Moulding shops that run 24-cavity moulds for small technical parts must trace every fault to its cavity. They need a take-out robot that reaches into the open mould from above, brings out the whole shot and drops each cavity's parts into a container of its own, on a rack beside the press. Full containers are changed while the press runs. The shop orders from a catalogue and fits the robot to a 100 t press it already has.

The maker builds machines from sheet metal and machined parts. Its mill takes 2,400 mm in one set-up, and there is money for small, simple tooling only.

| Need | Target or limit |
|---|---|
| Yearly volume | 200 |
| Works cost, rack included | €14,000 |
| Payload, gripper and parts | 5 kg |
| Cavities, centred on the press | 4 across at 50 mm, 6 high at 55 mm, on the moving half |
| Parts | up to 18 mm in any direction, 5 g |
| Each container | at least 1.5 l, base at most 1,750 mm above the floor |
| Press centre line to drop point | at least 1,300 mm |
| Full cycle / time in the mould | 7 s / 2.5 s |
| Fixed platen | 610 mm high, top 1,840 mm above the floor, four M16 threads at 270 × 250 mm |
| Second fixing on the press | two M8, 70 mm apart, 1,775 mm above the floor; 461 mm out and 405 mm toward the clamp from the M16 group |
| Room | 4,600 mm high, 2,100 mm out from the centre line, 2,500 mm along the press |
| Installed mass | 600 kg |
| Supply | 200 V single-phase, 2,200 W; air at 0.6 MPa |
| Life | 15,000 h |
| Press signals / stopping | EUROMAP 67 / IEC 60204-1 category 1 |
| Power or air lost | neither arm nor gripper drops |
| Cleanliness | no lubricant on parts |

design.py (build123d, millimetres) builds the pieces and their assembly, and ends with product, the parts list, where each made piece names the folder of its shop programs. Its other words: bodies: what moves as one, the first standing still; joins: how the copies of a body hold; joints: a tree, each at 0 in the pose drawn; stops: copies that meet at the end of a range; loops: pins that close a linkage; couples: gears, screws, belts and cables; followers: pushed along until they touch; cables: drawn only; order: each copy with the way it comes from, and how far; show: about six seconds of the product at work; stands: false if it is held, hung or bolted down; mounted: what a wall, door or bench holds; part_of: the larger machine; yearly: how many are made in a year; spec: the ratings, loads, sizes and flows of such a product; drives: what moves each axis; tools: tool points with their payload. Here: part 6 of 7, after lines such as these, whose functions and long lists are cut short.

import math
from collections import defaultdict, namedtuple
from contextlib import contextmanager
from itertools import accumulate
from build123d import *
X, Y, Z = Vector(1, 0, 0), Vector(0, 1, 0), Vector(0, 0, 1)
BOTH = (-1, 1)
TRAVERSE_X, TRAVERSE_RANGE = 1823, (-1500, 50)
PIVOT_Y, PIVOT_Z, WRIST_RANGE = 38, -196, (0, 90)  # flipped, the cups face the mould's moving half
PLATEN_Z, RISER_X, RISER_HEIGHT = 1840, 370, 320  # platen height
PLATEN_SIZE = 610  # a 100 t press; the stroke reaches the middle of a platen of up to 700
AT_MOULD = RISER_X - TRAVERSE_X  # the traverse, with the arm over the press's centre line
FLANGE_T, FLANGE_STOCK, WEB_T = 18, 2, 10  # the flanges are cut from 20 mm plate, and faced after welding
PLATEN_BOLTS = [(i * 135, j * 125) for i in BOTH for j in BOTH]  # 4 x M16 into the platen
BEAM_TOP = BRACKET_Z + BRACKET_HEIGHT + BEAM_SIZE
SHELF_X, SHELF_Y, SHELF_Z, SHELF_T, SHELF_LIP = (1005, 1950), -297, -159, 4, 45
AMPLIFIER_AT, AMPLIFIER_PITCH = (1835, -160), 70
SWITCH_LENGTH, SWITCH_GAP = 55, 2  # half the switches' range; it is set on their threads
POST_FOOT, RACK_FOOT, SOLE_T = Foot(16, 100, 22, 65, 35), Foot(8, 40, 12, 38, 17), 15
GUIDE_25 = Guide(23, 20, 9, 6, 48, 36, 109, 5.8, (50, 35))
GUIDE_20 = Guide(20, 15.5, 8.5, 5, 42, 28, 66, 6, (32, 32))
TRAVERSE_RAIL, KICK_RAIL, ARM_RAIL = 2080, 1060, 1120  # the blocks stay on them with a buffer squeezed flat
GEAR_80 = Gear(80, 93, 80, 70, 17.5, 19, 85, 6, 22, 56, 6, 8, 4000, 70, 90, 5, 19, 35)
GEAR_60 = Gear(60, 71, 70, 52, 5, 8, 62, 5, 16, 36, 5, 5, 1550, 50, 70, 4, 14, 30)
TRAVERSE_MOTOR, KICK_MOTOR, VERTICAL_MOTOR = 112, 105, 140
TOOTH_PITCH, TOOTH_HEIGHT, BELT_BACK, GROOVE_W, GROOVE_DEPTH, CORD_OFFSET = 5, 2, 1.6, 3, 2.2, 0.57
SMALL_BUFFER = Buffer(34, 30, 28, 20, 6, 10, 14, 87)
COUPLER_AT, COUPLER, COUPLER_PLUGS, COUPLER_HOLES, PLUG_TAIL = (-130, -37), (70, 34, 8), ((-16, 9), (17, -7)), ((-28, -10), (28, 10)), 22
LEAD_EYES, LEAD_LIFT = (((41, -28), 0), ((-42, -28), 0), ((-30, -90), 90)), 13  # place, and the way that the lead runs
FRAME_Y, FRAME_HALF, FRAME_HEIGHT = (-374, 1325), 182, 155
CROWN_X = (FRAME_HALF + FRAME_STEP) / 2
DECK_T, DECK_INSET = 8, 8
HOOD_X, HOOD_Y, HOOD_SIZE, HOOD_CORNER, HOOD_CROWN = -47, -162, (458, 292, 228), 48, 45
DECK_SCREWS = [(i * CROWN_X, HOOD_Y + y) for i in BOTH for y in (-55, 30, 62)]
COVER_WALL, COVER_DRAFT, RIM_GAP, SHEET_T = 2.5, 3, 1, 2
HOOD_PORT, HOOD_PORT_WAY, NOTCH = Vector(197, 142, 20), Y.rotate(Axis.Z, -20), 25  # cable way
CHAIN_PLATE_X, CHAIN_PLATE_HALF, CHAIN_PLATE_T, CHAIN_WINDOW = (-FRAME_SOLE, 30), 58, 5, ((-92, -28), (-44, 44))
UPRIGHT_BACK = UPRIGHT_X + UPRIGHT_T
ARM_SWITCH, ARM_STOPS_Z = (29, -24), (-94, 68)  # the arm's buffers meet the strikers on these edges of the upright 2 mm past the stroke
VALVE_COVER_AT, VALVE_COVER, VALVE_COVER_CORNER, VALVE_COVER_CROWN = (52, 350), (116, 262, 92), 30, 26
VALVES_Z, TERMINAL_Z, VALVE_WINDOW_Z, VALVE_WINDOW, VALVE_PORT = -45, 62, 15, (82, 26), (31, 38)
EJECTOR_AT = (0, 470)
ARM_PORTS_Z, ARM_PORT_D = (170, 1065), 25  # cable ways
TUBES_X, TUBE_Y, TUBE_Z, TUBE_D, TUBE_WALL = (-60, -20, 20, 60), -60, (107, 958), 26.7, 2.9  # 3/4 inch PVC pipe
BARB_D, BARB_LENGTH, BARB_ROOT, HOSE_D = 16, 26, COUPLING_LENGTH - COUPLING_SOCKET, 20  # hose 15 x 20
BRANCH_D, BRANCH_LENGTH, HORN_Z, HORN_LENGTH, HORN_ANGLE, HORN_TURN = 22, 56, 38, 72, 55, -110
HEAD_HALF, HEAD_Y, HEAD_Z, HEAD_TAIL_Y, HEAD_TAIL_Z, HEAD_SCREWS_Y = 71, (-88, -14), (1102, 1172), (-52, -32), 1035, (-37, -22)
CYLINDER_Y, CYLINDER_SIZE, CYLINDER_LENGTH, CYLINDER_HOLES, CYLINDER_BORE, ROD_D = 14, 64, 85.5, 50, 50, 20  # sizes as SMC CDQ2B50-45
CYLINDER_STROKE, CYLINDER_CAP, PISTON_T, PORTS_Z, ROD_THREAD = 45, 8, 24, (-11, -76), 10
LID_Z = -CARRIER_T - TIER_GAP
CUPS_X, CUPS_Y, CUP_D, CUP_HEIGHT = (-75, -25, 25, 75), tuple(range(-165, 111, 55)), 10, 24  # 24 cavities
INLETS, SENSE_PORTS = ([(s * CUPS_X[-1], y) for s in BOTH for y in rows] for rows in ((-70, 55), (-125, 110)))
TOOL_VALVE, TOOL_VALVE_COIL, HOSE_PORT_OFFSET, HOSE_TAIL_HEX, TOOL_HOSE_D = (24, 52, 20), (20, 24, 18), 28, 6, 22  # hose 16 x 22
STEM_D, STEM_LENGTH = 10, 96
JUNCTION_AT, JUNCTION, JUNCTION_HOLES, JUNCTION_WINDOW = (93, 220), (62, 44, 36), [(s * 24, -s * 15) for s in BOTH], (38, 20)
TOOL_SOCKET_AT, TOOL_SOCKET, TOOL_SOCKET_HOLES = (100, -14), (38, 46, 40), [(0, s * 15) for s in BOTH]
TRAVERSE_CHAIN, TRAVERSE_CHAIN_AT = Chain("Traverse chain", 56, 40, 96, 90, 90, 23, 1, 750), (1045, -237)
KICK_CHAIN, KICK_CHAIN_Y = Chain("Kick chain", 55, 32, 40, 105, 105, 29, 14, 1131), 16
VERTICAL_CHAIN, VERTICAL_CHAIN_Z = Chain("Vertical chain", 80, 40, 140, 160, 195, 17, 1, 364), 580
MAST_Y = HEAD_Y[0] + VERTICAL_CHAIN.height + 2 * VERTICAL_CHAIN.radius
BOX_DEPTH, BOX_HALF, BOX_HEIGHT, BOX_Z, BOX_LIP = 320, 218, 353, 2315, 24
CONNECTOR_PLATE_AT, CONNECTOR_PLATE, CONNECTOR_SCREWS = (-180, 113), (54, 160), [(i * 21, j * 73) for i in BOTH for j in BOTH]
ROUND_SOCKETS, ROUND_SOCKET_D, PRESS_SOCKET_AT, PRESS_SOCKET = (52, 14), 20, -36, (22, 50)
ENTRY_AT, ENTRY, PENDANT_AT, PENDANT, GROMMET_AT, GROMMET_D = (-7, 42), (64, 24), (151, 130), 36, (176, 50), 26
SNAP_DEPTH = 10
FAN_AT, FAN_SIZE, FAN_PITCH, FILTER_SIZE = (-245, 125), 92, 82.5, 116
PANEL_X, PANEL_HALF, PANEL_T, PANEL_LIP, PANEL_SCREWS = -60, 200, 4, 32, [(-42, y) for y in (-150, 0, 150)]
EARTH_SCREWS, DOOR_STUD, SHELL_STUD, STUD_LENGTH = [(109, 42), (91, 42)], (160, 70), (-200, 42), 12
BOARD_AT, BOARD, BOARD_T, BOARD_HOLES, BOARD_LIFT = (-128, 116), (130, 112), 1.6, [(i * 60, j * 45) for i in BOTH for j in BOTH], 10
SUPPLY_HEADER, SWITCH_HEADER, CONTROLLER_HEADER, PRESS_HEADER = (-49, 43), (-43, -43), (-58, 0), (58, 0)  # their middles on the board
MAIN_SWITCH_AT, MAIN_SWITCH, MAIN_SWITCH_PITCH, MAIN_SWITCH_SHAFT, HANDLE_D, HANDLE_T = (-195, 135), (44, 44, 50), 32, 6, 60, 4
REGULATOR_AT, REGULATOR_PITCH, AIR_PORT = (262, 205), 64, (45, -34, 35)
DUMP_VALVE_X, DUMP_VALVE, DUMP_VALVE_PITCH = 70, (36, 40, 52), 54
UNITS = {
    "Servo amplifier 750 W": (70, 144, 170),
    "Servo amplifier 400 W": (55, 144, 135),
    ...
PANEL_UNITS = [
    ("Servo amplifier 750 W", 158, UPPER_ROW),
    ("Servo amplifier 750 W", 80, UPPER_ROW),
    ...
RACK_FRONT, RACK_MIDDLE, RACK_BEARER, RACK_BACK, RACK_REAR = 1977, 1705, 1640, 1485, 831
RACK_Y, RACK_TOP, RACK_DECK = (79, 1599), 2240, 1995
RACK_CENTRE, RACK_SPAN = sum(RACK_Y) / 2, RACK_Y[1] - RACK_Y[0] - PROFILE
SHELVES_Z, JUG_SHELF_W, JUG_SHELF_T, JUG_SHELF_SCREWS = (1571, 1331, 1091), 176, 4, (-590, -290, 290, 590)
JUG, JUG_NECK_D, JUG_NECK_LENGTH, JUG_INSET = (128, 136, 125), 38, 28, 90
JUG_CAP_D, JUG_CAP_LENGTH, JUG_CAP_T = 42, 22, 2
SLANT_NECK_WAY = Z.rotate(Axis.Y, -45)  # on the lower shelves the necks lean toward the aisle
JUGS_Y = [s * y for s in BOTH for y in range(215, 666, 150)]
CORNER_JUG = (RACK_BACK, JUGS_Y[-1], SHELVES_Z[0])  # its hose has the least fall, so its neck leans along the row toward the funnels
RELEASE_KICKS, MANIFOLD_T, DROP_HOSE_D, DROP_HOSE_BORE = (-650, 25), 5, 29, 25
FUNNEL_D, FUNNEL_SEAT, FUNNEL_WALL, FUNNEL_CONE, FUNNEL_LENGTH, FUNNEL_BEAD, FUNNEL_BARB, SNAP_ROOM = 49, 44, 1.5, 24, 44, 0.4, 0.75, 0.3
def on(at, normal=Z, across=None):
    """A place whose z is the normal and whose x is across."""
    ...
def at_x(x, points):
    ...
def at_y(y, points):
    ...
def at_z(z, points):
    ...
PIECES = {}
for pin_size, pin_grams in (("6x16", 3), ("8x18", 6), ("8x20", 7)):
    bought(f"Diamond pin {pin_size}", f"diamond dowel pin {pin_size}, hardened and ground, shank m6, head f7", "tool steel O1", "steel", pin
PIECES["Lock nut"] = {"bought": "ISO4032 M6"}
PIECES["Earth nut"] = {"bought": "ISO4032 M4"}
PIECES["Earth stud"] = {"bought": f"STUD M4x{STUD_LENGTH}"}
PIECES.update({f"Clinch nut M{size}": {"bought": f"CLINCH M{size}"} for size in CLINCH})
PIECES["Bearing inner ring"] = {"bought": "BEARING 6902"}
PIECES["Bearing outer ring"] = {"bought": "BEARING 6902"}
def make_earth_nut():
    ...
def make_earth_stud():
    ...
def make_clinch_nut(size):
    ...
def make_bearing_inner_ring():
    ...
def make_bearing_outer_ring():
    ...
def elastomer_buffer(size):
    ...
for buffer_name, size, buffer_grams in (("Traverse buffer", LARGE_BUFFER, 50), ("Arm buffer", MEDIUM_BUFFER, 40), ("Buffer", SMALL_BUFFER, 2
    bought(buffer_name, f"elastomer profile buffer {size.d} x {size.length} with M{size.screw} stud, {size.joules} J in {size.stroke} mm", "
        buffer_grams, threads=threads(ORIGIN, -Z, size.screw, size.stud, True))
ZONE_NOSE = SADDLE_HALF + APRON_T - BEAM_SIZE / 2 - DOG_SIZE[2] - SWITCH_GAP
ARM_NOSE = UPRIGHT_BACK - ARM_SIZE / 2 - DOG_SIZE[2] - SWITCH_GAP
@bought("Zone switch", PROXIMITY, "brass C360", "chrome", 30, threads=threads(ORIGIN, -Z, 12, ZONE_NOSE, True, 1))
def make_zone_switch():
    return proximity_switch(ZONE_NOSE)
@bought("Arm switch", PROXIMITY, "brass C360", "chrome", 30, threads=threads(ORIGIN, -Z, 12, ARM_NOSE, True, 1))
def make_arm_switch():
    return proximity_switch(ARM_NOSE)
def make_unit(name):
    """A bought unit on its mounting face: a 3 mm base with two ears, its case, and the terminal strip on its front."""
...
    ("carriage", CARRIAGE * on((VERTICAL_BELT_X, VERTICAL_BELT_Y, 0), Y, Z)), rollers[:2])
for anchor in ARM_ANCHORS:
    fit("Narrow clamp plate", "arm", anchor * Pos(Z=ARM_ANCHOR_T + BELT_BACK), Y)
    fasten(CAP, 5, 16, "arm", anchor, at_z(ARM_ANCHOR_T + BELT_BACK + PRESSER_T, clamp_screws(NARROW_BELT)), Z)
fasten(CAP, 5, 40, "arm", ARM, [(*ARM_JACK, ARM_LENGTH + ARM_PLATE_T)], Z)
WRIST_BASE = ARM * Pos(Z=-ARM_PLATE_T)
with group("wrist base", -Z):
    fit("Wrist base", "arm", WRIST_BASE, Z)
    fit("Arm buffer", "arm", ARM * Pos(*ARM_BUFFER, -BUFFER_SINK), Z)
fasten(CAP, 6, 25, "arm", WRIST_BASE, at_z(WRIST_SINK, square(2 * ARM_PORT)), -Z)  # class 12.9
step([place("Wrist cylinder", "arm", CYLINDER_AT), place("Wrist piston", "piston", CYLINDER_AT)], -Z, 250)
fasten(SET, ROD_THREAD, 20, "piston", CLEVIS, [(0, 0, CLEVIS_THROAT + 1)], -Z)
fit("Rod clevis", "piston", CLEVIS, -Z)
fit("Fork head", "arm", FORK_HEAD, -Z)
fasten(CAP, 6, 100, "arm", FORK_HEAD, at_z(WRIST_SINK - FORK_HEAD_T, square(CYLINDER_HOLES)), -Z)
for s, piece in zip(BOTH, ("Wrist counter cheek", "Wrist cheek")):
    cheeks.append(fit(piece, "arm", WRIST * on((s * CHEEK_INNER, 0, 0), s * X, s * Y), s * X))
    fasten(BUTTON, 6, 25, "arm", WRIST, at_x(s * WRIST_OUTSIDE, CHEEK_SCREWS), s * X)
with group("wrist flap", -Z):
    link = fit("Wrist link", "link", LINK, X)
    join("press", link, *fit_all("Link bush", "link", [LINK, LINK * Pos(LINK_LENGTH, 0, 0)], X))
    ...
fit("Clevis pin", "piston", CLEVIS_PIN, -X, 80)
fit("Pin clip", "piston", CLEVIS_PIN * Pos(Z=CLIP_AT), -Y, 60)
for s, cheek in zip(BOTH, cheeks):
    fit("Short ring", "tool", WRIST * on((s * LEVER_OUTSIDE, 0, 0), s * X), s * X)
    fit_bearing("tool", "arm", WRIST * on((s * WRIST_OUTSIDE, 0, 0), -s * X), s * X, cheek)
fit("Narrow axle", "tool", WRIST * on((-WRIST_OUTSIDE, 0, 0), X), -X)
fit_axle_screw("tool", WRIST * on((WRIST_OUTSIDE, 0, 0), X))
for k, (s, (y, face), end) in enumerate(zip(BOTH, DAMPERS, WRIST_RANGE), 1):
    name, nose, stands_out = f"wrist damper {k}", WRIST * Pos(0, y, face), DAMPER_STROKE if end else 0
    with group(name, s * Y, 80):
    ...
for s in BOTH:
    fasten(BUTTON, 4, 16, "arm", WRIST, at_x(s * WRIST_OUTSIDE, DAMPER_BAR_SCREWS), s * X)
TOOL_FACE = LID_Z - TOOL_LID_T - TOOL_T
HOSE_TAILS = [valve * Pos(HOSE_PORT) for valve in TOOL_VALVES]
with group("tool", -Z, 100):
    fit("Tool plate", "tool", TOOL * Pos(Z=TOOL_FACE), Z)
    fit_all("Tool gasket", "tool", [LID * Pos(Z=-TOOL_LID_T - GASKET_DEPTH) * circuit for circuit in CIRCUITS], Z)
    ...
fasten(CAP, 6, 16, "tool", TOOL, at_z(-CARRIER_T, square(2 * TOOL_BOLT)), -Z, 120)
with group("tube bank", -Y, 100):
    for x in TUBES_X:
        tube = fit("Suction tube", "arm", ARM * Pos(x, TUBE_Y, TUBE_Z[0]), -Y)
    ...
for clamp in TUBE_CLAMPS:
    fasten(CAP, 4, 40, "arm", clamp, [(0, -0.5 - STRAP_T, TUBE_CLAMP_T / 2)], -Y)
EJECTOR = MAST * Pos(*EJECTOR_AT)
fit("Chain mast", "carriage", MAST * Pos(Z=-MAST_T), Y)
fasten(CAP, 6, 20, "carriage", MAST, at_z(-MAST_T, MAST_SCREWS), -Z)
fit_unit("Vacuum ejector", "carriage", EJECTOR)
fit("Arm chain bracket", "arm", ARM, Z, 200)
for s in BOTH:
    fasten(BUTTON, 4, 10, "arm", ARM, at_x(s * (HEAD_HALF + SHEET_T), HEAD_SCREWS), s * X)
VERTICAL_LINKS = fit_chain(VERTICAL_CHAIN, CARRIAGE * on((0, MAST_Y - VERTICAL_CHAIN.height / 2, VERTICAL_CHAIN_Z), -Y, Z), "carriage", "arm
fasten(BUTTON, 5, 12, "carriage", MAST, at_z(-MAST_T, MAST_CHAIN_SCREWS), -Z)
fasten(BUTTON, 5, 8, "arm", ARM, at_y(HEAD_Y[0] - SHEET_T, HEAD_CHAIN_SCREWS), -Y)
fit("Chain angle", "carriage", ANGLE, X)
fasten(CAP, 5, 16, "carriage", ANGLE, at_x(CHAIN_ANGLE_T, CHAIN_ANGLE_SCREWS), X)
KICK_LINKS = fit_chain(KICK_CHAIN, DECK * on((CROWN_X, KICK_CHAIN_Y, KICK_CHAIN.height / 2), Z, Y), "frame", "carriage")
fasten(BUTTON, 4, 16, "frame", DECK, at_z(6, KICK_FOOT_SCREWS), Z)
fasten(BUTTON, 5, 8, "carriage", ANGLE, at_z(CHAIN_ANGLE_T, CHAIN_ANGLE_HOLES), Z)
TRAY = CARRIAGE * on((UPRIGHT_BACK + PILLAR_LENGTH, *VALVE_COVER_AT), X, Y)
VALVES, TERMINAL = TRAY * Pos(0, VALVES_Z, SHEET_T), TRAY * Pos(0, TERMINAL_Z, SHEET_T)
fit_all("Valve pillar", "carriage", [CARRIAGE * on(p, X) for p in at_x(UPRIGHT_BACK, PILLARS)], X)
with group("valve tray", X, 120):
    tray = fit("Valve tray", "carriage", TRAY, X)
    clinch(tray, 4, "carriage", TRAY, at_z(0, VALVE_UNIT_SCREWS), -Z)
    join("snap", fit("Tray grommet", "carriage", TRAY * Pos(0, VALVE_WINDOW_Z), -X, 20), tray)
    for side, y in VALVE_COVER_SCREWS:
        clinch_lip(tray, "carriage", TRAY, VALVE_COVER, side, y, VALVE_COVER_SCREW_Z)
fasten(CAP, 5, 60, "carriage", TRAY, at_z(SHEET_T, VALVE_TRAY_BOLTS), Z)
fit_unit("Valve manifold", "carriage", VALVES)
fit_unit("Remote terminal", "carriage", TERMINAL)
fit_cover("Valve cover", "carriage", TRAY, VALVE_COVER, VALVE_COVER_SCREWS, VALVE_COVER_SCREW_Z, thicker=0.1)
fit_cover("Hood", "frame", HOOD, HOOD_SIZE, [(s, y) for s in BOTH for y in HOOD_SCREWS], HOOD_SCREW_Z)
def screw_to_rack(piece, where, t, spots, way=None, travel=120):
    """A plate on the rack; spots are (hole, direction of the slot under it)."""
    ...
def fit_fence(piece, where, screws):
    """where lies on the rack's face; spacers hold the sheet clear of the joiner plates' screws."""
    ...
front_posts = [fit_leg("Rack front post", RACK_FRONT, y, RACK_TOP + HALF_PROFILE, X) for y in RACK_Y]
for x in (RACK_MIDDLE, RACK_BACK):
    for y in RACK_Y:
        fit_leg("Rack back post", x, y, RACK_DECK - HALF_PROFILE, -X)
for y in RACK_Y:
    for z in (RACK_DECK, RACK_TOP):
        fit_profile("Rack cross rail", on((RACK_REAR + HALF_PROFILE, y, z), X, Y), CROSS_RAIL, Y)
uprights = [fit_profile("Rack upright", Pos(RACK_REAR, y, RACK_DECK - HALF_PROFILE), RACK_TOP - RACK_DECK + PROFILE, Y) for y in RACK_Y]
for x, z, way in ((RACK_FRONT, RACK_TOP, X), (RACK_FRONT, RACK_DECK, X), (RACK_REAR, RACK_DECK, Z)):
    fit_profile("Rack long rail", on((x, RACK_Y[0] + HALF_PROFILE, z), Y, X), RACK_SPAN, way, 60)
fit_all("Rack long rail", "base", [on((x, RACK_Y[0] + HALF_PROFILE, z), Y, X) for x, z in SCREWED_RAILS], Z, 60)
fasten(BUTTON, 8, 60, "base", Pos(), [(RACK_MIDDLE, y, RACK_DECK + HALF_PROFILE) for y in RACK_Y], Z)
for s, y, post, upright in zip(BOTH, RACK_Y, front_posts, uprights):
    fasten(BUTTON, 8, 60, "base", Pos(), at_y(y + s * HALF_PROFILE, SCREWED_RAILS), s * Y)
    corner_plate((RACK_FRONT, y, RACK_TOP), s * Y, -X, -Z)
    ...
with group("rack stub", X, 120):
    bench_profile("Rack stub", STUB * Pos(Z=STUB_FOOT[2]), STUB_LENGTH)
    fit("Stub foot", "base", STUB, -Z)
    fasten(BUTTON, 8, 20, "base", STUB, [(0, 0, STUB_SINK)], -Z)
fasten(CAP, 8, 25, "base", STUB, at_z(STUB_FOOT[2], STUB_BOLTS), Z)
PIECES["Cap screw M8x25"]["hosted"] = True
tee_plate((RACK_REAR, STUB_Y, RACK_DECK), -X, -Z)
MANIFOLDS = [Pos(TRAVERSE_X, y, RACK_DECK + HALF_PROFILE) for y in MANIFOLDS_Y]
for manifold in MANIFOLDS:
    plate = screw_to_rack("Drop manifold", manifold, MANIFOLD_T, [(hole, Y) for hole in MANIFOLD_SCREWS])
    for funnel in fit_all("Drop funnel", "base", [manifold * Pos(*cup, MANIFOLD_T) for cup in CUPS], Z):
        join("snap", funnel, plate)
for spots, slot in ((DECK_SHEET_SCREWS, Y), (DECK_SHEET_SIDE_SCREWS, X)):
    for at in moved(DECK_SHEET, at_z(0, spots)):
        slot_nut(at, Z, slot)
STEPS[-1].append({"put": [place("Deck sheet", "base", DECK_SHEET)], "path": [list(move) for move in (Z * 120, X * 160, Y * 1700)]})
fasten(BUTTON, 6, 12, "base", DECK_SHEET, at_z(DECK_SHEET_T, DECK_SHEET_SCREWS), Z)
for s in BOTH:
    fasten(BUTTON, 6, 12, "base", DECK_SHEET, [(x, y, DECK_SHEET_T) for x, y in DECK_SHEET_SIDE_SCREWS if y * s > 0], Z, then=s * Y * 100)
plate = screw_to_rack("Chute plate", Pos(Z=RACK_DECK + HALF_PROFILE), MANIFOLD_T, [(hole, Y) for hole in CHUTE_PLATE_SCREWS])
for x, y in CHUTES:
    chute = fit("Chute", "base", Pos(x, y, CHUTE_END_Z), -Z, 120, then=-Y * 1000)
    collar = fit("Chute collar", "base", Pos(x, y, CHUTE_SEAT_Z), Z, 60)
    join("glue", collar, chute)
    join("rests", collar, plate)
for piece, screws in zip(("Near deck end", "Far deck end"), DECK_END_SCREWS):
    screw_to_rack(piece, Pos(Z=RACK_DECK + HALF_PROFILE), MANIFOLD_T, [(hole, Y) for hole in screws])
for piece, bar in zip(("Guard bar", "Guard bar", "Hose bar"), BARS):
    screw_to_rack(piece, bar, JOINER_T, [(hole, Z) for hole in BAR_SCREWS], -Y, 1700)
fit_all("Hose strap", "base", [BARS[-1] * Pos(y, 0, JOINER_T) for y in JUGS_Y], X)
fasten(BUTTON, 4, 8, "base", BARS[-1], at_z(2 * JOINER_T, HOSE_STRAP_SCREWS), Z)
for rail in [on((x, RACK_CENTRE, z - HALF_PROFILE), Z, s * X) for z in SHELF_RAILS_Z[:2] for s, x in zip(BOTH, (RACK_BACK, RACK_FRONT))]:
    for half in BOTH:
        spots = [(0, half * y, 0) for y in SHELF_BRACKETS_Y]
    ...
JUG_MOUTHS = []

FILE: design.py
for z, piece in zip(reversed(SHELVES_Z), ("Slant jug", "Slant jug", "Jug")):
    for s, x in zip(BOTH, (RACK_BACK, RACK_FRONT)):
        shelf = screw_to_rack("Jug shelf", on((x, RACK_CENTRE, z - JUG_SHELF_T), Z, s * X), JUG_SHELF_T, [((0, y), Y) for y in JUG_SHELF_SCREWS], s * X, 200)
        row = [on((x - s * JUG_INSET, RACK_CENTRE + y, z), Z, s * X) for y in JUGS_Y if (x, y, z) != CORNER_JUG]
        mouths = [where * on(*JUG_NECKS[piece]) for where in row]
        for name in fit_all(piece, "base", row, s * X, 190):
            join("rests", name, shelf)
        for half in (mouths[:len(JUGS_Y) // 2], mouths[len(JUGS_Y) // 2:]):
            fit_all("Jug cap", "base", half, normal(half[0]), 25, then=Y * math.copysign(RACK_SPAN / 2, half[0].position.Y - RACK_CENTRE))
        if len(row) < len(JUGS_Y):
            corner_jug = on((x - s * JUG_INSET, RACK_CENTRE + CORNER_JUG[1], z), Z, Y)
            join("rests", fit("Slant jug", "base", corner_jug, s * X, 190), shelf)
            mouths.append(corner_jug * on(*JUG_NECKS["Slant jug"]))
            fit("Jug cap", "base", mouths[-1], normal(mouths[-1]), 25, then=s * X * 190)
        JUG_MOUTHS += mouths
BUTTON_BOX = Pos(RACK_FRONT, RACK_CENTRE, SHELVES_Z[0])
fit_unit("Button box", "base", BUTTON_BOX)
for piece, y in zip(("Fence corner", "Fence panel", "Fence panel", "Fence panel"), FENCE_FRONT_Y):
    fit_fence(piece, on((RACK_FRONT + HALF_PROFILE, y, FENCE_FOOT), X, Y), FENCE_SCREWS)
for x in FENCE_END_X:
    fit_fence("Fence panel", on((x, RACK_Y[1] + HALF_PROFILE, FENCE_FOOT), Y, -X), FENCE_SCREWS)
fit_fence("Near fence", on((0, RACK_Y[0] - HALF_PROFILE, FENCE_FOOT), -Y, X), NEAR_FENCE_SCREWS)
PIECES["Button screw M6x16"]["finish"] = "blackened steel"


# ---------------------------------------------------------------- cables and hoses
# Plugs, ferrules, lugs, hose clips and the fittings of the air lines are left off

CABLES = []
POWER, SIGNAL, GREY_LEAD, EARTH = "black rubber", "#24262a plastic", "#70767c plastic", "#b4c080 plastic"
RED_LEAD, GREEN_AIR, CLEAR_HOSE, TOOL_HOSE, DROP_HOSE = "#a5302a plastic", "#8fbfae plastic", "#d4d4d0 plastic", "#a3a69e plastic", "#6d7176 plastic"


def run(body, frame, corners, radius):
    """A way along straights with round corners; its y does not twist."""
    points = moved(frame, corners)
    ways = [(b - a).normalized() for a, b in zip(points, points[1:])]
    up = Plane((0, 0, 0), z_dir=ways[0]).x_dir
    places = [on(points[0], up, ways[0])]
    for corner, before, after in zip(points[1:], ways, ways[1:]):
        angle = before.get_angle(after)
        turn, steps = Axis((0, 0, 0), before.cross(after)), math.ceil(angle / 95)
        centre = corner - before * radius * math.tan(math.radians(angle / 2)) + turn.direction.cross(before) * radius
        for k in range(steps + 1):
            way = before.rotate(turn, angle * k / steps)
            at = centre - turn.direction.cross(way) * radius
            if (at - places[-1].position).dot(way) > 0.5:
                places.append(on(at, up.rotate(turn, angle * k / steps), way))
        up = up.rotate(turn, angle)
    return [(body, where) for where in places + [on(points[-1], up, ways[-1])]]


def loom(way, first_up, last_up):
    """Twists a way evenly, so that its z starts and ends as given."""
    def roll(where, up):
        return math.degrees(math.atan2(-up.dot(where.y_axis.direction), up.dot(normal(where))))

    start = roll(way[0][1], first_up)
    twist = (roll(way[-1][1], last_up) - start + 180) % 360 - 180
    along = list(accumulate(((b.position - a.position).length for (_, a), (_, b) in zip(way, way[1:])), initial=0))
    return [(body, where * Rot(X=start + twist * length / along[-1])) for (body, where), length in zip(way, along)]


def lane(way, across, up):
    return [(body, where * Pos(0, across, up)) for body, where in way]


def through_chain(chain, links):
    """The middles of the end links, and of every second link that moves."""
    return [(body, where * Pos(chain.pitch / 2, 0, 0)) for k, (body, where) in enumerate(links) if k == 0 or k % 2 == 0 and k >= chain.resting - 2]


def onward(way, lead, frame, corners, radius):
    """Goes straight on from a way's end by lead, then round the corners."""
    body, end = way[-1]
    return way + run(body, Pos(), moved(end, [(0, 0, 0), (lead, 0, 0)]) + moved(frame, corners), radius)[1:]


def station(body, frame, at, way):
    return [(body, frame * on(at, way) * Rot(Y=-90))]


def cable(d, finish, way):
    CABLES.append({"d": d, "finish": finish, "through": [[body, [round(v, 2) for v in where.position], [round(v, 4) for v in where.x_axis.direction]]
        for body, where in way]})


def bend(d):
    return 3.5 * d


def terminal(unit, up, across=0):
    """A point on the terminal strip of one of the panel's units."""
    name, y, z = unit
    return PANEL_X - PANEL_T - UNITS[name][2], y + across, z + up


def header(x, y):
    """The foot of a header on the interlock board."""
    return PANEL_X - PANEL_T - BOARD_LIFT - BOARD_T, BOARD_AT[0] - x, BOARD_AT[1] + y


def in_box(start, end, depth, d):
    return run("base", BOX, [start, (-depth, *start[1:]), (-depth, *end[1:]), end], bend(d))


# Control box
TRAVERSE_AMP, VERTICAL_AMP, KICK_AMP, SUPPLY, CONTROLLER, RESISTOR, BREAKER, FILTER, CONTACTOR_1, CONTACTOR_2, SAFETY = PANEL_UNITS
MAINS_EARTH, EARTH_LUG = at_x(PANEL_X - PANEL_T - 4, EARTH_SCREWS)
for d, finish, start, end, depth in (
    (7, POWER, terminal(BREAKER, -25), terminal(FILTER, 25), 165),
    (7, POWER, terminal(FILTER, -25), terminal(CONTACTOR_1, -25), 175),
    (7, POWER, terminal(CONTACTOR_1, 25, 3), terminal(CONTACTOR_2, -25), 200),
    (7, POWER, terminal(CONTACTOR_2, 25), terminal(KICK_AMP, -56), 228),
    (7, POWER, terminal(KICK_AMP, 56), terminal(VERTICAL_AMP, 56, -8), 262),
    (7, POWER, terminal(VERTICAL_AMP, 56, 8), terminal(TRAVERSE_AMP, 56), 262),
    (5, POWER, terminal(FILTER, 0), terminal(SUPPLY, -48), 240),
    (5, POWER, terminal(VERTICAL_AMP, 42), terminal(RESISTOR, 42), 280),
    (5, POWER, terminal(KICK_AMP, 4, 6), terminal(VERTICAL_AMP, 4, -8), 256),  # DC link, on from amplifier to amplifier
    (5, POWER, terminal(VERTICAL_AMP, 4, 8), terminal(TRAVERSE_AMP, 4), 256),
    (4, EARTH, terminal(FILTER, -12, 8), EARTH_LUG, 150),
    (4, GREY_LEAD, terminal(SUPPLY, 30), terminal(CONTROLLER, 30), 205),
    (4, GREY_LEAD, terminal(SUPPLY, -36), terminal(SAFETY, 30), 215),
    (4, GREY_LEAD, terminal(SUPPLY, -24, -8), header(*SUPPLY_HEADER), 200),
    (4, GREY_LEAD, terminal(SAFETY, 12, 8), terminal(VERTICAL_AMP, -6), 294),  # the brake's 24 V
    (4, RED_LEAD, terminal(SAFETY, 35, 8), terminal(KICK_AMP, 30, -6), 246),  # safe torque off, on from amplifier to amplifier
    (4, RED_LEAD, terminal(KICK_AMP, 30, 6), terminal(VERTICAL_AMP, 30, -8), 252),
    (4, RED_LEAD, terminal(VERTICAL_AMP, 30, 8), terminal(TRAVERSE_AMP, 30), 252),
    (4, SIGNAL, terminal(SAFETY, 35, -8), terminal(CONTROLLER, 4, 6), 228),  # stop request
    (4, GREY_LEAD, terminal(SAFETY, 12), terminal(CONTACTOR_1, 0), 215),
    (4, GREY_LEAD, terminal(SAFETY, 0), terminal(CONTACTOR_2, 0), 190),
    (4, SIGNAL, terminal(CONTROLLER, 16), terminal(KICK_AMP, 16, -6), 220),
    (4, SIGNAL, terminal(KICK_AMP, 16, 6), terminal(VERTICAL_AMP, 16, -8), 252),
    (4, SIGNAL, terminal(VERTICAL_AMP, 16, 8), terminal(TRAVERSE_AMP, 16), 252),
    (5, SIGNAL, terminal(CONTROLLER, -58), header(*CONTROLLER_HEADER), 208),
):
    cable(d, finish, in_box(start, end, depth, d))
for corners in (
    [(-90, GROMMET_AT[0] - 5, GROMMET_AT[1]), (-125, 150, GROMMET_AT[1]), (-125, *MAINS_EARTH[1:]), MAINS_EARTH],
    [EARTH_LUG, (SHELL_STUD[0], *EARTH_LUG[1:]), *at_y(BOX_HALF - STUD_LENGTH, [SHELL_STUD])],
    [EARTH_LUG, (-95, *EARTH_LUG[1:]), (-130, 110, 12), (-290, 110, 12), (-290, DOOR_STUD[0], 12), (-225, DOOR_STUD[0], 12), (-225, *DOOR_STUD),
        (STUD_LENGTH - BOX_DEPTH - SHEET_T, *DOOR_STUD)],
):
    cable(4, EARTH, run("base", BOX, corners, bend(4)))
for s, finish in zip(BOTH, (SIGNAL, RED_LEAD)):
    start, x, y = terminal(SUPPLY, 1.5 * s - 12), FAN_AT[0] - 1.5 * s, 15 - BOX_HALF
    cable(2, finish, run("base", BOX, [start, (x, *start[1:]), (x, y, 220), (x, y, FAN_AT[1] + FAN_SIZE / 2)], 12))
PRESS_AT, *SPARE_AT = [(CONNECTOR_PLATE_AT[0], CONNECTOR_PLATE_AT[1] + v) for v in (PRESS_SOCKET_AT, *ROUND_SOCKETS)]
for (y, z), low, end in ((PRESS_AT, -172, header(*PRESS_HEADER)), ((PRESS_AT[0], PRESS_AT[1] + 15), -158, terminal(SAFETY, -28)),
    (SPARE_AT[0], -130, terminal(CONTROLLER, -46)), (SPARE_AT[1], -145, terminal(SAFETY, -14)), (PENDANT_AT, 60, terminal(CONTROLLER, -34)),
    ((PENDANT_AT[0] - 9, PENDANT_AT[1]), 48, terminal(SAFETY, -22, 8)), ((PRESS_AT[0], PRESS_AT[1] + 8), -184, terminal(SAFETY, -35, -8))):
    back = SHEET_T * (y == CONNECTOR_PLATE_AT[0]) - SNAP_DEPTH
    cable(5, GREY_LEAD, run("base", BOX, [(back, y, z), (-35, y, z), (-35, low, 38), (-225, low, 38), (-225, *end[1:]), end], bend(5)))


# Leads from the press, up the riser: mains cord, EUROMAP 67 lead, earth and air
def down_riser(y):
    return [(526, y - 90, 2125), (550, y, PLATEN_Z + 110), (550, y, PLATEN_Z)]


SWITCH_INLET, BREAKER_INLET = (MAIN_SWITCH_AT[0], GROMMET_AT[0], MAIN_SWITCH_AT[1] - MAIN_SWITCH[1] / 2), terminal(BREAKER, 28)
cable(10, POWER, onward(run("base", BOX, [SWITCH_INLET, (SWITCH_INLET[0], *GROMMET_AT), (8, *GROMMET_AT)], bend(10)), 24, Pos(),
    [(80, -215, 2280), (170, -165, 2215), (175, -150, 2100), (170, -150, PLATEN_Z)], bend(10)))
cable(7, POWER, run("base", BOX, [(MAIN_SWITCH_AT[0] + MAIN_SWITCH[0] / 2, *BREAKER_INLET[1:]), BREAKER_INLET], 0))
cable(12, GREY_LEAD, run("base", Pos(), [*moved(BOX, at_x(16, [PRESS_AT]) + at_x(90, [PRESS_AT])), (190, -490, 2310), (276, -435, 2165), (275, -240, 2175),
    (320, -152, 2475), (560, -148, 2525), (520, -105, 2290), *down_riser(0)], 90))
regulator_in, dump_out = REGULATOR * Pos(-AIR_PORT[0], *AIR_PORT[1:]), DUMP * Pos(DUMP_PORT)
cable(12, RED_LEAD, run("base", Pos(), [*moved(regulator_in, [(0, 0, 0), (-50, 0, 0)]), (165, -135, 2200), (290, -160, 2125), (540, -145, 2165),
    (540, -100, 2040), *down_riser(-16)[1:]], 44))

# The loom from the box along the beam, through the traverse chain and up under the hood
CHAIN_Y, CHAIN_Z = TRAVERSE_CHAIN_AT[1], BEAM_TOP + SHELF_Z + TRAVERSE_CHAIN.height / 2
TO_SHELF = loom(run("base", Pos(), [*moved(BOX, at_x(14, [ENTRY_AT]) + at_x(70, [ENTRY_AT])), (195, -195, 2225), (220, -150, 2385), (290, -118, 2488),
    (925, -118, 2488), (945, CHAIN_Y, CHAIN_Z), (SHELF_X[0] + 10, CHAIN_Y, CHAIN_Z)], 56), Z, Z)
ALONG_BEAM = -4  # the loom's last four places cross over to the chain
CHAIN_TOP_Z, RISE_X = -CHAIN_PLATE_T - TRAVERSE_CHAIN.height / 2, CHAIN_END_X - 36
TO_HOOD = through_chain(TRAVERSE_CHAIN, TRAVERSE_LINKS) + loom(run("frame", FRAME,
    [(CHAIN_END_X, CHAIN_Y, CHAIN_TOP_Z), (RISE_X, CHAIN_Y, CHAIN_TOP_Z), (RISE_X, CHAIN_Y, FRAME_HEIGHT + 15)], 35), -Z, -X)
KICK_WAY = through_chain(KICK_CHAIN, KICK_LINKS)
HOOD_EXIT = HOOD * Pos(HOOD_PORT)
OUT_OF_HOOD = loom(run("frame", Pos(), [*moved(HOOD_EXIT, [HOOD_PORT_WAY * -30, HOOD_PORT_WAY * ((CROWN_X - HOOD_X - HOOD_PORT.X) / HOOD_PORT_WAY.X)]),
    KICK_WAY[0][1].position], 35), Z, Z)[:-1]
TO_CARRIAGE = OUT_OF_HOOD + KICK_WAY
LANE = 4.5


def from_box(source, depth, d, across, up):
    return in_box(source, (0, ENTRY_AT[0] + across, ENTRY_AT[1] + up), depth, d) + lane(TO_SHELF, across, up)


def to_hood(source, depth, d, across, up):
    return from_box(source, depth, d, across, up) + lane(TO_HOOD, across, up)


def to_carriage(way, rise, across, up):
    """Arches over under the hood, and goes on through the kick chain."""
    rest = lane(TO_CARRIAGE, across, up)
    return onward(way, rise, rest[0][1], [(-130, 0, rise), (-40, 0, 0), (0, 0, 0)], 30) + rest[1:]


def motor_socket(gear, length, power, out=0):
    """On top of a motor's power or encoder socket."""
    return 0, gear.size / 2 + 12 + out, (47 if power else 15) - gear.length - length


for power, d, finish, up, tap in ((True, 8, POWER, LANE, -20), (False, 6, SIGNAL, -LANE, -38)):
    depth = 272 + 14 * power
    cable(d, finish, onward(to_hood(terminal(KICK_AMP, tap), depth, d, -3 * LANE, up), 154 - 32 * power, KICK_DRIVE,
        [motor_socket(GEAR_60, KICK_MOTOR, power, out) for out in (35, 0)], bend(d)))
    cable(d, finish, onward(to_hood(terminal(TRAVERSE_AMP, tap), depth, d, 3 * LANE, up), 25 + 20 * power, TRAVERSE_DRIVE,
        [motor_socket(GEAR_80, TRAVERSE_MOTOR, power, out) for out in (71 + 20 * power, 0)], bend(d)))
    way = to_carriage(to_hood(terminal(VERTICAL_AMP, tap), depth, d, -LANE, up), 70 + 12 * power, LANE, up)
    socket = Vector(motor_socket(GEAR_80, VERTICAL_MOTOR, power, -6))
    x, along_motor = (12, [(0, 0, -20 - socket.Z), (0, 0, 11)]) if power else (0, [(-34, 0, -20 - socket.Z), (-34, 0, 0), (-10, 0, 0)])
    behind = moved(TRAY, [(x, VALVE_PORT[0] - up, VALVE_PORT[1] - LANE), (x, -6, -26)])
    cable(d, finish, onward(way, (way[-1][1].position - behind[0]).length, Pos(), behind[1:] + moved(VERTICAL_DRIVE * Pos(socket), along_motor), bend(d)))
cable(6, SIGNAL, onward(to_carriage(to_hood(terminal(CONTROLLER, -20), 262, 6, LANE, -LANE), 94, -LANE, -LANE), 46, TERMINAL,
    [(15, -10, 62), (-15, 0, 62), (-15, 0, UNITS["Remote terminal"][2])], bend(6)))
air = lane(TO_SHELF[ALONG_BEAM - 1 :] + TO_HOOD, LANE, LANE)
air = run("base", Pos(), [*moved(dump_out, [(0, 0, 0), (34, 0, 0)]), (400, -145, 2185), (320, -160, 2165), (235, -135, 2260), (185, -135, 2340),
    (200, -110, 2440), (300, -100, 2462), *moved(air[0][1], [(-150, 0, 0), (0, 0, 0)])], 32) + air[1:]
cable(4, SIGNAL, onward(from_box(terminal(SAFETY, -8, 8), 300, 4, LANE, LANE)[:-len(TO_SHELF) + 5], 60, DUMP,
    [(-100, -172, 92), (0, -150, 60), (0, -60, 30), (0, -DUMP_VALVE[1] / 2, 30)], bend(4)))
VALVE_FACE = UNITS["Valve manifold"][1] / 2
cable(8, POWER, onward(to_carriage(air, 106, -LANE, LANE), 115, VALVES, [(-27.5, VALVE_FACE, VALVE_PORT[1] + LANE - SHEET_T)], bend(8)))

# Zone switches, arm switch, drop sensor, button box and the earth of the moving frame
SWITCH_TAIL = SWITCH_LENGTH - ZONE_NOSE
NEAR_SWITCH, FAR_SWITCH = (moved(switch, [(0, 0, SWITCH_TAIL + 15), (0, 0, SWITCH_TAIL)]) for switch in ZONE_PLACES)
PLUG_IN, PLUG_OUT = ((COUPLER_AT[0] + u + PLUG_TAIL, COUPLER_AT[1] + v) for u, v in COUPLER_PLUGS)
for up, pin, corners, end in (
    (-LANE, -8, [(70, -250, 190), (70, -186, 100), (86, -180, PLUG_IN[1])], moved(APRON, at_z(LEAD_LIFT, [(60, PLUG_IN[1]), PLUG_IN]))),
    (LANE, -3, [(-66, -160, 204), (-66, -160, 135), (-66, 90, 135), (-30, 186, 135), (-30, 186, -60)], FAR_SWITCH),
):
    way = to_hood(header(SWITCH_HEADER[0] + pin, SWITCH_HEADER[1]), 130, 4, 21 * up / LANE, up)
    cable(4, SIGNAL, onward(way, corners[0][2] - FRAME_HEIGHT - 15, Pos(), moved(FRAME, corners) + end, bend(4)))
LOW_EYE = LEAD_EYES[-1][0]
cable(4, SIGNAL, onward(run("frame", APRON, at_z(LEAD_LIFT, [PLUG_OUT, (LOW_EYE[0], PLUG_OUT[1]), LOW_EYE]), 40), 28, Pos(),
    [NEAR_SWITCH[0] - X * 40, *NEAR_SWITCH], bend(4)))
cable(4, GREY_LEAD, run("carriage", Pos(), moved(TERMINAL, [(-4, 8, 35), (-4, 8, 80)]) + moved(VALVES, [(-4, 0, 80), (-4, 0, UNITS["Valve manifold"][2])]), bend(4)))
cable(4, SIGNAL, run("carriage", Pos(), moved(TERMINAL, [(10, 6, 35), (10, 6, 78), (28, -45, 78)]) + moved(TRAY, [(28, 22, -12), (14, -140, -12)])
    + moved(CARRIAGE, [(86, 27, 185), (86, 27, 40), (86, -4, ARM_SWITCH[1]), (134, -4, ARM_SWITCH[1]), (134, *ARM_SWITCH)])
    + moved(ARM_SWITCH_AT, [(0, 0, SWITCH_LENGTH - ARM_NOSE)]), bend(4)))
ON_SHELF = SHELF_Z + 4
cable(5, SIGNAL, onward(from_box(terminal(CONTROLLER, -8), 250, 5, 21, -LANE)[:ALONG_BEAM], 10, BEAM,
    [(SHELF_X[0] - 20, -120, ON_SHELF), (SHELF_X[1] + 25, -120, ON_SHELF), (SHELF_X[1] + 25, AMPLIFIER_AT[1], SHELF_Z - 14),
    (AMPLIFIER_AT[0] + 29, AMPLIFIER_AT[1], SHELF_Z - 14)], bend(5)))
cable(5, SIGNAL, run("base", Pos(), moved(BEAM, [(AMPLIFIER_AT[0] + 29, AMPLIFIER_AT[1] - 8, SHELF_Z - 10), (SHELF_X[1], AMPLIFIER_AT[1] - 8, SHELF_Z - 10)])
    + moved(PLUG, [(0, 0, -26), (0, 0, 0)]), 60))
cable(4, GREY_LEAD, in_box(terminal(CONTROLLER, 44), (0, ENTRY_AT[0] - 26.5, ENTRY_AT[1]), 308, 4))  # the jug-change buttons' cores, from the grey lead
cable(7, GREY_LEAD, onward(from_box(terminal(SAFETY, 21), 238, 7, -21.5, LANE)[:ALONG_BEAM], 10, Pos(),
    moved(BEAM, [(SHELF_X[0] - 20, -140, ON_SHELF), (SHELF_X[1] + 65, -140, ON_SHELF)])
                           + [(2008, -120, 2200), (1936, -60, 1965), (1860, 0, 1840), (1935, 130, 1745), (RACK_FRONT, 560, 1745),
                               *moved(BUTTON_BOX, [(0, -220, 28), (0, -UNITS["Button box"][1] / 2, 28)])], 30))
EARTH_BOLT = RISER * Pos(*PLATEN_BOLTS[3], FLANGE_T + 16)
earth = lane(TO_HOOD, -29, 0)
cable(5, EARTH, onward(run("base", Pos(), [*moved(EARTH_BOLT, [(9, 0, 0), (9, 0, 30)]), *down_riser(12)[1::-1], (560, -115, 2290), (660, -160, 2450),
    (880, -225, 2455), *moved(earth[0][1], [(-110, 0, 0), (0, 0, 0)])], 40) + earth[1:],
                       35, DECK, [(*DECK_SCREWS[0], 50), (*DECK_SCREWS[0], DECK_T + 5)], bend(5)))
cable(5, EARTH, run("base", Pos(), [*moved(EARTH_BOLT, [(-9, 0, 0), (-9, 0, 30)]), *down_riser(20)[1::-1], (575, -112, 2290), (665, -152, 2440),
    (885, -220, 2447), *moved(BEAM, [(TRAVERSE_CHAIN_SCREWS[0][0] - x, TRAVERSE_CHAIN_SCREWS[0][1], SHELF_Z - SHELF_T - 3) for x in (60, 4)])], 40))

# Between the tool's tiers, the leads of its switches and valves: each has its lane, turns toward the junction box, and rises into its own socket
SWITCH_LANES, VALVE_LANES, SWITCH_LEAD_Z = (-44, -54, 44, 54), (-14, -22, 14, 22), -14
for ports, lanes, root, z, row in ((SENSE_PORTS, SWITCH_LANES, STEM_D / 2, SWITCH_LEAD_Z, -5), (INLETS, VALVE_LANES, COIL_END, LID_Z + TOOL_VALVE[2] / 2, 5)):
    for (x, y), lane_x in zip(ports, lanes):
        k = sorted(lanes).index(lane_x)
        turn_y, socket_x, socket_y = 160 - 7 * k, JUNCTION_AT[0] + 9 * (k - 1.5), JUNCTION_AT[1] + row
        corners = at_z(z, [(x - math.copysign(root, x), y), (lane_x, y), (lane_x, turn_y), (socket_x, turn_y + 25), (socket_x, socket_y)])
        cable(4, SIGNAL, run("tool", TOOL, corners + [(socket_x, socket_y, 0)], bend(4)))
cable(4, GREY_LEAD, run("tool", TOOL, at_x(TOOL_SOCKET_AT[0] - 13, [(TOOL_SOCKET_AT[1] + TOOL_SOCKET[1] / 2, 4), (JUNCTION_AT[1] - JUNCTION[1] / 2, 4)]), 0))

# From the valves through the vertical chain and down the inside of the arm: two air lines, the reed switches' lead and the tool's
VERTICAL_WAY = through_chain(VERTICAL_CHAIN, VERTICAL_LINKS)
FOOT_Y, BEHIND_TRAY, OUTLET_Y = MAST_Y - VERTICAL_CHAIN.height / 2, UPRIGHT_BACK + 20, 64
TO_WRIST = (loom(run("carriage", CARRIAGE, [(BEHIND_TRAY, 60, 440), (BEHIND_TRAY, 60, 545), (0, 230, 545), (0, FOOT_Y, 545), (0, FOOT_Y, VERTICAL_CHAIN_Z)],
    30), X, -Y) + VERTICAL_WAY
            + loom(run("arm", ARM, at_x(0, [(HEAD_Y[0] + 20, HEAD_Z[0]), (HEAD_Y[0] + 20, ARM_PORTS_Z[1]), (0, ARM_PORTS_Z[1]), (0, ARM_PORTS_Z[0]),
                (OUTLET_Y, ARM_PORTS_Z[0])]), 25), Y, Y))
for d, finish, start, across, up, port in (
    (6, GREEN_AIR, moved(VALVES, [(-20, VALVE_FACE, 22), (-20, 58, 22)]), 3.5, -3.5, (0, PORTS_Z[0], 105)),
    (6, GREEN_AIR, moved(VALVES, [(-12, VALVE_FACE, 22), (-12, 58, 22)]), -3.5, 3.5, (0, PORTS_Z[1], 125)),
    (4, GREY_LEAD, moved(TERMINAL, [(-4, -18, 20), (-4, -42, 20)]), -3.5, -3.5, (-14, -40, 20)),
    (4, GREY_LEAD, moved(TERMINAL, [(20, -18, 20), (20, -42, 20)]), 3.5, 3.5, None),
):
    rest, back = lane(TO_WRIST, across, up), start[1] - X * (start[1].X - TRAVERSE_X - BEHIND_TRAY - up)
    way = run("carriage", Pos(), [*start, back, *moved(rest[0][1], [(-12, 0, 0), (0, 0, 0)])], bend(d)) + rest[1:]
    if port:
        x, z, loop = port
        cable(d, finish, onward(way, loop, WRIST_BASE, [(x, OUTLET_Y + loop, 110), (x, OUTLET_Y + up + 8, 95), (x, OUTLET_Y + up + 8, z),
            (x, CYLINDER_Y + CYLINDER_SIZE / 2, z)], bend(d)))
    else:  # it is plugged into the tool beside the pivot, so that the flip hardly draws on it
        cable(d, finish, onward(way, 44, ARM, [(10, 92, 70), (46, 68, 0), (50, 44, -70), (52, 40, -100)], 22)
            + station("tool", TOOL * Pos(*TOOL_SOCKET_AT), (-10, 16, TOOL_SOCKET[2]), -Z))
for u, x, z in ((-28, 30, 520), (-35, 20, 528)):  # to the ejector: its supply, and the blow-off
    over = moved(CARRIAGE, [(BEHIND_TRAY, VALVE_COVER_AT[0] + u, z), (BEHIND_TRAY, 90, z), (x, 200, z), (x, 255, EJECTOR_AT[1])])
    cable(6, GREEN_AIR, run("carriage", Pos(), moved(VALVES, [(u, VALVE_FACE, 22), (u, 58, 22), (u, 58, -28)]) + over
        + moved(EJECTOR, [(x, 0, UNITS["Vacuum ejector"][2])]), bend(6)))

# Vacuum: from the ejector to the four tubes, and from each tube to its corner of the tool; the hoses are pushed over the barbs
# The rear hoses are longest with the tool down, and the front ones hang with the slack for the flip. The points between the barbs only shape them
HOSE_SHAPES = (
    [((-37, -90, -3), (0.7, -1.6, -1)), ((-20, -132, -75), (-0.2, -0.1, -1)), ((-57, -102, -142), (-2.1, 1.9, -1))],
    [((-54, -39, -32), (-0.8, 0.6, -1))],
    [((3, -96, -6), (-0.4, -1.7, -1)), ((14, -144, -75), (0.5, -0.1, -1)), ((51, -111, -132), (1.2, 2.3, -1))],
    [((70, -18, -44), (-0.2, 0.8, -1))],
)
HOSE_LANE = -3  # in the chain they lie toward the outside of the bow
for x, tail, shape in zip(TUBES_X, HOSE_TAILS, HOSE_SHAPES):
    across, root = max(-48, min(x, 48)), TUBE_Z[1] + BARB_ROOT + BRANCH_LENGTH * (x == TUBES_X[0])
    upper = run("arm", ARM, [(x, TUBE_Y, root + up) for up in (BARB_LENGTH, 0)], 0)
    lower = run("arm", ARM, [(x, TUBE_Y, TUBE_Z[0] - BARB_ROOT - down) for down in (0, BARB_LENGTH)], 0)
    on_tool = run("tool", tail, [(0, 0, HOSE_TAIL_HEX + up) for up in (BARB_LENGTH, 0)], 0)
    cable(HOSE_D, CLEAR_HOSE, station("carriage", EJECTOR, (across, UNITS["Vacuum ejector"][1] / 2, VERTICAL_CHAIN.height / 2 + HOSE_LANE), Y)
        + lane(VERTICAL_WAY, -across, HOSE_LANE) + upper)
    cable(TOOL_HOSE_D, TOOL_HOSE, lower + [point for at, way in shape for point in station("arm", ARM, at, way)] + on_tool)

# One drop hose from each funnel's barb to its own jug; it falls all the way
DROP_BEND, DROP_LEAD = 3.1 * DROP_HOSE_D, 62
AISLE_LANES = {1: (38, 62), 2: (73, 30)}  # to the lower shelves: how far out in the aisle, and from how high over the top shelf

JUG_OF_FUNNEL = ((19, 2, 10, 18, 17, 16, 3, 11, 1, 9, 0, 8, 15, 7, 14, 6, 13, 12, 23, 22, 5, 4, 21, 20),
    (1, 16, 9, 17, 10, 18, 8, 0, 2, 3, 11, 19, 4, 12, 13, 14, 7, 15, 20, 5, 6, 21, 22, 23))
for half, manifold, jugs in zip(BOTH, MANIFOLDS, JUG_OF_FUNNEL):
    mouths = [mouth for mouth in JUG_MOUTHS if (mouth.position.Y - RACK_CENTRE) * half > 0]
    for funnel, mouth in zip(moved(manifold * Pos(Z=MANIFOLD_T), CUPS), (mouths[jug] for jug in jugs)):
        if level := sum(mouth.position.Z < z for z in SHELVES_Z):
            out, over = AISLE_LANES[level]
            last = (mouth * Pos(Z=out / SLANT_NECK_WAY.Z)).position
            corners = [(last.X, last.Y, SHELVES_Z[0] + over), last]
        else:
            corners = moved(mouth, [(0, 0, DROP_LEAD)])
        cable(DROP_HOSE_D, DROP_HOSE, run("base", Pos(), [funnel - Z * FUNNEL_CONE, funnel - Z * (FUNNEL_LENGTH + DROP_LEAD), *corners,
            (mouth * Pos(Z=-JUG_CAP_LENGTH)).position], DROP_BEND))

# Supply rails
#   200 V single phase, 11 A: mains cord, lockable main switch, 16 A breaker, filter, two contactors in series, then the three amplifiers
#   DC link, 280 to 385 V: two-core 5 mm leads join the three amplifiers, so that every axis brakes into the one resistor
#   Earth: the cord's core on a screw of its own in the panel; from a second screw to filter, shell and door; from the platen to chain shelf and motor deck
#   24 V, 5 A, from the power supply: controller, safety relay, interlock board, fan, and the valves through the bus cable
#   24 V behind the safety relay's delayed outputs: contactors, safe torque off, brake and dump valve
#   Air, 0.49 MPa: red hose, filter regulator, lockable dump valve, 8 mm line through two chains to the valve manifold
# Loads and inputs
#   Traverse motor, 4.1 A, 12.3 A peak: first 750 W amplifier; 8 mm cable 4 x 1.5 mm2, 6 mm encoder cable; traverse chain
#   Kick motor, 2.6 A, 7.8 A peak: 400 W amplifier; the same two cables; traverse chain
#   Vertical motor and its 0.4 A brake: second 750 W amplifier and its brake output; 8 mm cable with a brake pair, 6 mm encoder cable; traverse and kick chains
#   Braking resistor: vertical amplifier, 5 mm lead. Fan: power supply, two 2 mm wires
#   Wrist cylinder and ejector: valve manifold, two green 6 mm lines each; the valves' coils: remote terminal, 4 mm lead
#   Reed switches, the tool's socket, arm switch: remote terminal, 4 mm leads; the terminal: controller, 6 mm bus cable
#   The arm switch also reaches the interlock board, hard-wired, on a core of the bus cable and of the controller's lead
#   The tool's four vacuum switches and four vacuum valves: its junction box, 4 mm leads; the box: the tool's socket, 4 mm lead
#   Zone switches: interlock board, 4 mm leads. Drop sensor: controller, 5 mm lead. Press: interlock board, grey 12 mm EUROMAP 67 lead
#   Jug-change buttons: controller, on cores of the grey 7 mm lead
# Stop circuit, two channels throughout (IEC 60204-1 category 1)
#   Into the safety relay: the pendant's emergency stop and its enabling switch, 5 mm lead; the rack's emergency stop, grey 7 mm lead;
#     the press's emergency stop and its gates, 5 mm lead; the guard door, round socket; the contactors' mirror contacts, in their coils' leads
#   Out at once: the stop request to the controller, which ramps the axes down under power; the robot's two emergency-stop contacts
#     to the press (EUROMAP 67 A1/C1 and A2/C2), a second 5 mm lead
#   Out after 0.25 s: safe torque off of all three amplifiers, red 4 mm leads; both contactors, the brake's 24 V and the dump valve, 4 mm leads
#   Without air, the pilot check valves shut both lines of the wrist cylinder and the tool stays where it is; their buttons vent it for service

# ---------------------------------------------------------------- one take-out cycle

# Stations of (traverse, kick, vertical, wrist) and the tenths of a second that it takes to get there
FLIPPED, ENTRY_KICK, PICK_KICK, AT_FUNNELS = WRIST_RANGE[1], -560, -410, -218
AT_NOZZLE = PLATEN_Z - PLATEN_SIZE / 2 - WRIST.position.Z - sum(CUPS_Y) / len(CUPS_Y)
CYCLE = [
    ((AT_MOULD, ENTRY_KICK, 0, FLIPPED), 15),  # over the mould
    ((AT_MOULD, ENTRY_KICK, AT_NOZZLE, FLIPPED), 7),  # down between its halves, to the press's centre line
    ((AT_MOULD, PICK_KICK, AT_NOZZLE, FLIPPED), 3),  # toward the moving half
    ((AT_MOULD, PICK_KICK, AT_NOZZLE, FLIPPED), 2),  # its ejector pushes the parts onto the cups, and the vacuum switches confirm them
    ((AT_MOULD, ENTRY_KICK, AT_NOZZLE, FLIPPED), 3),  # draw them off
    ((AT_MOULD, ENTRY_KICK, 0, FLIPPED), 7),  # up and clear
    ((0, RELEASE_KICKS[1], 0, 0), 15),  # out to the rack, the tool flipped down
    ((0, RELEASE_KICKS[1], AT_FUNNELS, 0), 4),  # down to the funnels
    ((0, RELEASE_KICKS[1], AT_FUNNELS, 0), 2),  # the cups are vented
    ((0, 0, 0, 0), 4),
]


def show():
    moves, start = [], (0, 0, 0, 0)
    for station, tenths in CYCLE:
        for k in range(1, tenths + 1):
            eased = (1 - math.cos(math.pi * k / tenths)) / 2
            axes = [round(a + (b - a) * eased, 1) for a, b in zip(start, station)]
            move = dict(zip(("traverse", "kick", "vertical", "wrist"), axes))
            for chain, travel in zip((TRAVERSE_CHAIN, KICK_CHAIN, VERTICAL_CHAIN), axes):
                move.update(chain_turns(chain, travel))
            moves.append({"move": move, "seconds": 0.1, "steady": True})
        start = station
    return moves


def belt_drive(axis, torque, ratio, teeth, speed, overload=3, **more):
    """Force on the belt from the servo's rated torque, at 95% efficiency; overload is the amplifier's torque limit."""
    force = round(0.95 * torque * ratio * 2000 * math.pi / (teeth * TOOTH_PITCH))
    return {"joint": axis.lower(), "by": [f"{axis} motor-1", f"{axis} rotor-1"], "rated": force, "peak": overload * force, "speed": speed, **more}


# From a hose tail through its valve to its furthest cup
BLOW_OFF = {"of": "air", "bar": 1, "in": list((HOSE_TAILS[0] * Pos(Z=8)).position), "out": list((TOOL * Pos(*CUPS[0], TOOL_FACE - 10)).position), "bore": 2}


def copies(piece, shape):
    return [where * shape for where in PLACES[piece]]


if __name__ == "__main__":
    assembly = Compound(children=[
        *copies("Riser foot", make_riser_foot()),  # Riser foot
        *copies("Riser column", make_riser_column()),  # Riser column
        *copies("Riser gusset", make_riser_gusset()),  # Riser gusset
        *copies("Riser head", make_riser_head()),  # Riser head
        *copies("Riser knee", make_riser_knee()),  # Riser knee
        *copies("Bracket foot", make_bracket_foot()),  # Bracket foot
        *copies("Bracket cheek", make_bracket_cheek()),  # Bracket cheek
        *copies("Bracket wall", make_bracket_wall()),  # Bracket wall
        *copies("Inner rib", make_inner_rib()),  # Inner rib
        *copies("Middle rib", make_middle_rib()),  # Middle rib
        *copies("Outer rib", make_outer_rib()),  # Outer rib
        *copies("Bracket top", make_bracket_top()),  # Bracket top
        *copies("Traverse beam", make_traverse_beam()),  # Traverse beam
        *copies("Hanger pad", make_hanger_pad()),  # Hanger pad
        *copies("Beam end plate", make_beam_end_plate()),  # Beam end plate
        *copies("Rail seat", make_rail_seat()),  # Rail seat
        *copies("Post channel", make_post_channel()),  # Post channel
        *copies("Post", make_post()),  # Post
        *copies("Post socket", make_post_socket()),  # Post socket
        *copies("Post sole", make_post_sole()),  # Post sole
        *copies("Post foot", levelling_foot(POST_FOOT)),  # Post foot
        *copies("Grease strip", make_grease_strip()),  # Grease strip
        *copies("Traverse rail", guide_rail(GUIDE_25, TRAVERSE_RAIL)),  # Traverse rail
        *copies("Traverse block", guide_block(GUIDE_25)),  # Traverse block
        *copies("Beam cap", make_beam_cap()),  # Beam cap
        *copies("Insert", make_insert()),  # Insert
        *copies("Chain shelf", make_chain_shelf()),  # Chain shelf
        *copies("Sensor amplifier", make_unit("Sensor amplifier")),  # Sensor amplifier
        *copies("Zone dog", make_zone_dog()),  # Zone dog
        *copies("Loom tie", make_loom_tie()),  # Loom tie
        *copies("Filter regulator", make_filter_regulator()),  # Filter regulator
        *copies("Dump valve", make_dump_valve()),  # Dump valve
        *copies("Tie mount", make_tie_mount()),  # Tie mount
        *copies("Spare plug", make_spare_plug()),  # Spare plug
        *copies("Box shell", make_box_shell()),  # Box shell
        *copies("Clinch nut M3", make_clinch_nut(3)),  # Clinch nut M3
        *copies("Earth stud", make_earth_stud()),  # Earth stud
        *copies("Earth nut", make_earth_nut()),  # Earth nut
        *copies("Cable entry", make_cable_entry()),  # Cable entry
        *copies("Pendant socket", make_pendant_socket()),  # Pendant socket
        *copies("Grommet", make_grommet()),  # Grommet
        *copies("Connector plate", make_connector_plate()),  # Connector plate
        *copies("Round socket", make_round_socket()),  # Round socket
        *copies("Press socket", make_press_socket()),  # Press socket
        *copies("Box tray", make_box_tray()),  # Box tray
        *copies("Clinch nut M4", make_clinch_nut(4)),  # Clinch nut M4
        *copies("Clinch nut M5", make_clinch_nut(5)),  # Clinch nut M5
        *copies("Box panel", make_box_panel()),  # Box panel
        *copies("Servo amplifier 750 W", make_unit("Servo amplifier 750 W")),  # Servo amplifier 750 W
        *copies("Servo amplifier 400 W", make_unit("Servo amplifier 400 W")),  # Servo amplifier 400 W
        *copies("Power supply", make_unit("Power supply")),  # Power supply
        *copies("Motion controller", make_unit("Motion controller")),  # Motion controller
        *copies("Braking resistor", make_unit("Braking resistor")),  # Braking resistor
        *copies("Circuit breaker", make_unit("Circuit breaker")),  # Circuit breaker
        *copies("Mains filter", make_unit("Mains filter")),  # Mains filter
        *copies("Contactor", make_unit("Contactor")),  # Contactor
        *copies("Safety relay", make_unit("Safety relay")),  # Safety relay
        *copies("Board pillar", make_board_pillar()),  # Board pillar
        *copies("Interlock board", make_interlock_board()),  # Interlock board
        *copies("Fan", make_fan()),  # Fan
        *copies("Fan filter", make_fan_filter()),  # Fan filter
        *copies("Main switch", make_main_switch()),  # Main switch
        *copies("Main switch handle", make_main_switch_handle()),  # Main switch handle
        *copies("Box door", make_box_door()),  # Box door
        *copies("Box hanger", make_box_hanger()),  # Box hanger
        *copies("Traverse carriage", make_traverse_carriage()),  # Traverse carriage
        *copies("Apron", make_apron()),  # Apron
        *copies("Apron stile", make_apron_stile()),  # Apron stile
        *copies("Sensor coupler", make_sensor_coupler()),  # Sensor coupler
        *copies("Lead eye", make_lead_eye()),  # Lead eye
        *copies("Apron ledge", make_apron_ledge()),  # Apron ledge
        *copies("Switch tab", make_switch_tab()),  # Switch tab
        *copies("Inner kick beam", make_inner_kick_beam()),  # Inner kick beam
        *copies("Nut bar", make_nut_bar()),  # Nut bar
        *copies("Kick rail", guide_rail(GUIDE_20, KICK_RAIL)),  # Kick rail
        *copies("Outer kick beam", make_outer_kick_beam()),  # Outer kick beam
        *copies("Kick block", guide_block(GUIDE_20)),  # Kick block
        *copies("Kick stop", make_kick_stop()),  # Kick stop
        *copies("Buffer", elastomer_buffer(SMALL_BUFFER)),  # Buffer
        *copies("Kick carriage", make_kick_carriage()),  # Kick carriage
        *copies("Chain plate", make_chain_plate()),  # Chain plate
        *copies("Traverse chain fixed end", chain_link(TRAVERSE_CHAIN, "fixed")),  # Traverse chain fixed end
        *copies("Traverse chain link", chain_link(TRAVERSE_CHAIN)),  # Traverse chain link
        *copies("Traverse chain moving end", chain_link(TRAVERSE_CHAIN, "moving")),  # Traverse chain moving end
        *copies("Traverse drive plate", make_traverse_drive_plate()),  # Traverse drive plate
        *copies("Traverse drive foot", make_traverse_drive_foot()),  # Traverse drive foot
        *copies("Traverse roller", make_traverse_roller()),  # Traverse roller
        *copies("Bearing inner ring", make_bearing_inner_ring()),  # Bearing inner ring
        *copies("Bearing outer ring", make_bearing_outer_ring()),  # Bearing outer ring
        *copies("Wide spacer", make_wide_spacer()),  # Wide spacer
        *copies("Wide axle", make_wide_axle()),  # Wide axle
        *copies("Short ring", make_short_ring()),  # Short ring
        *copies("Axle washer", make_axle_washer()),  # Axle washer
        *copies("Traverse reducer", reducer_case(GEAR_80)),  # Traverse reducer
        *copies("Traverse reducer output", reducer_output(GEAR_80)),  # Traverse reducer output
        *copies("Traverse reducer input", reducer_input(GEAR_80)),  # Traverse reducer input
        *copies("Traverse motor", servo_stator(GEAR_80, TRAVERSE_MOTOR)),  # Traverse motor
        *copies("Traverse rotor", servo_rotor(GEAR_80, TRAVERSE_MOTOR)),  # Traverse rotor
        *copies("Traverse pulley", make_traverse_pulley()),  # Traverse pulley
        *copies("Large pulley flange", make_large_pulley_flange()),  # Large pulley flange
        *copies("Traverse belt anchor", make_traverse_belt_anchor()),  # Traverse belt anchor
        *copies("Traverse stop", make_traverse_stop()),  # Traverse stop
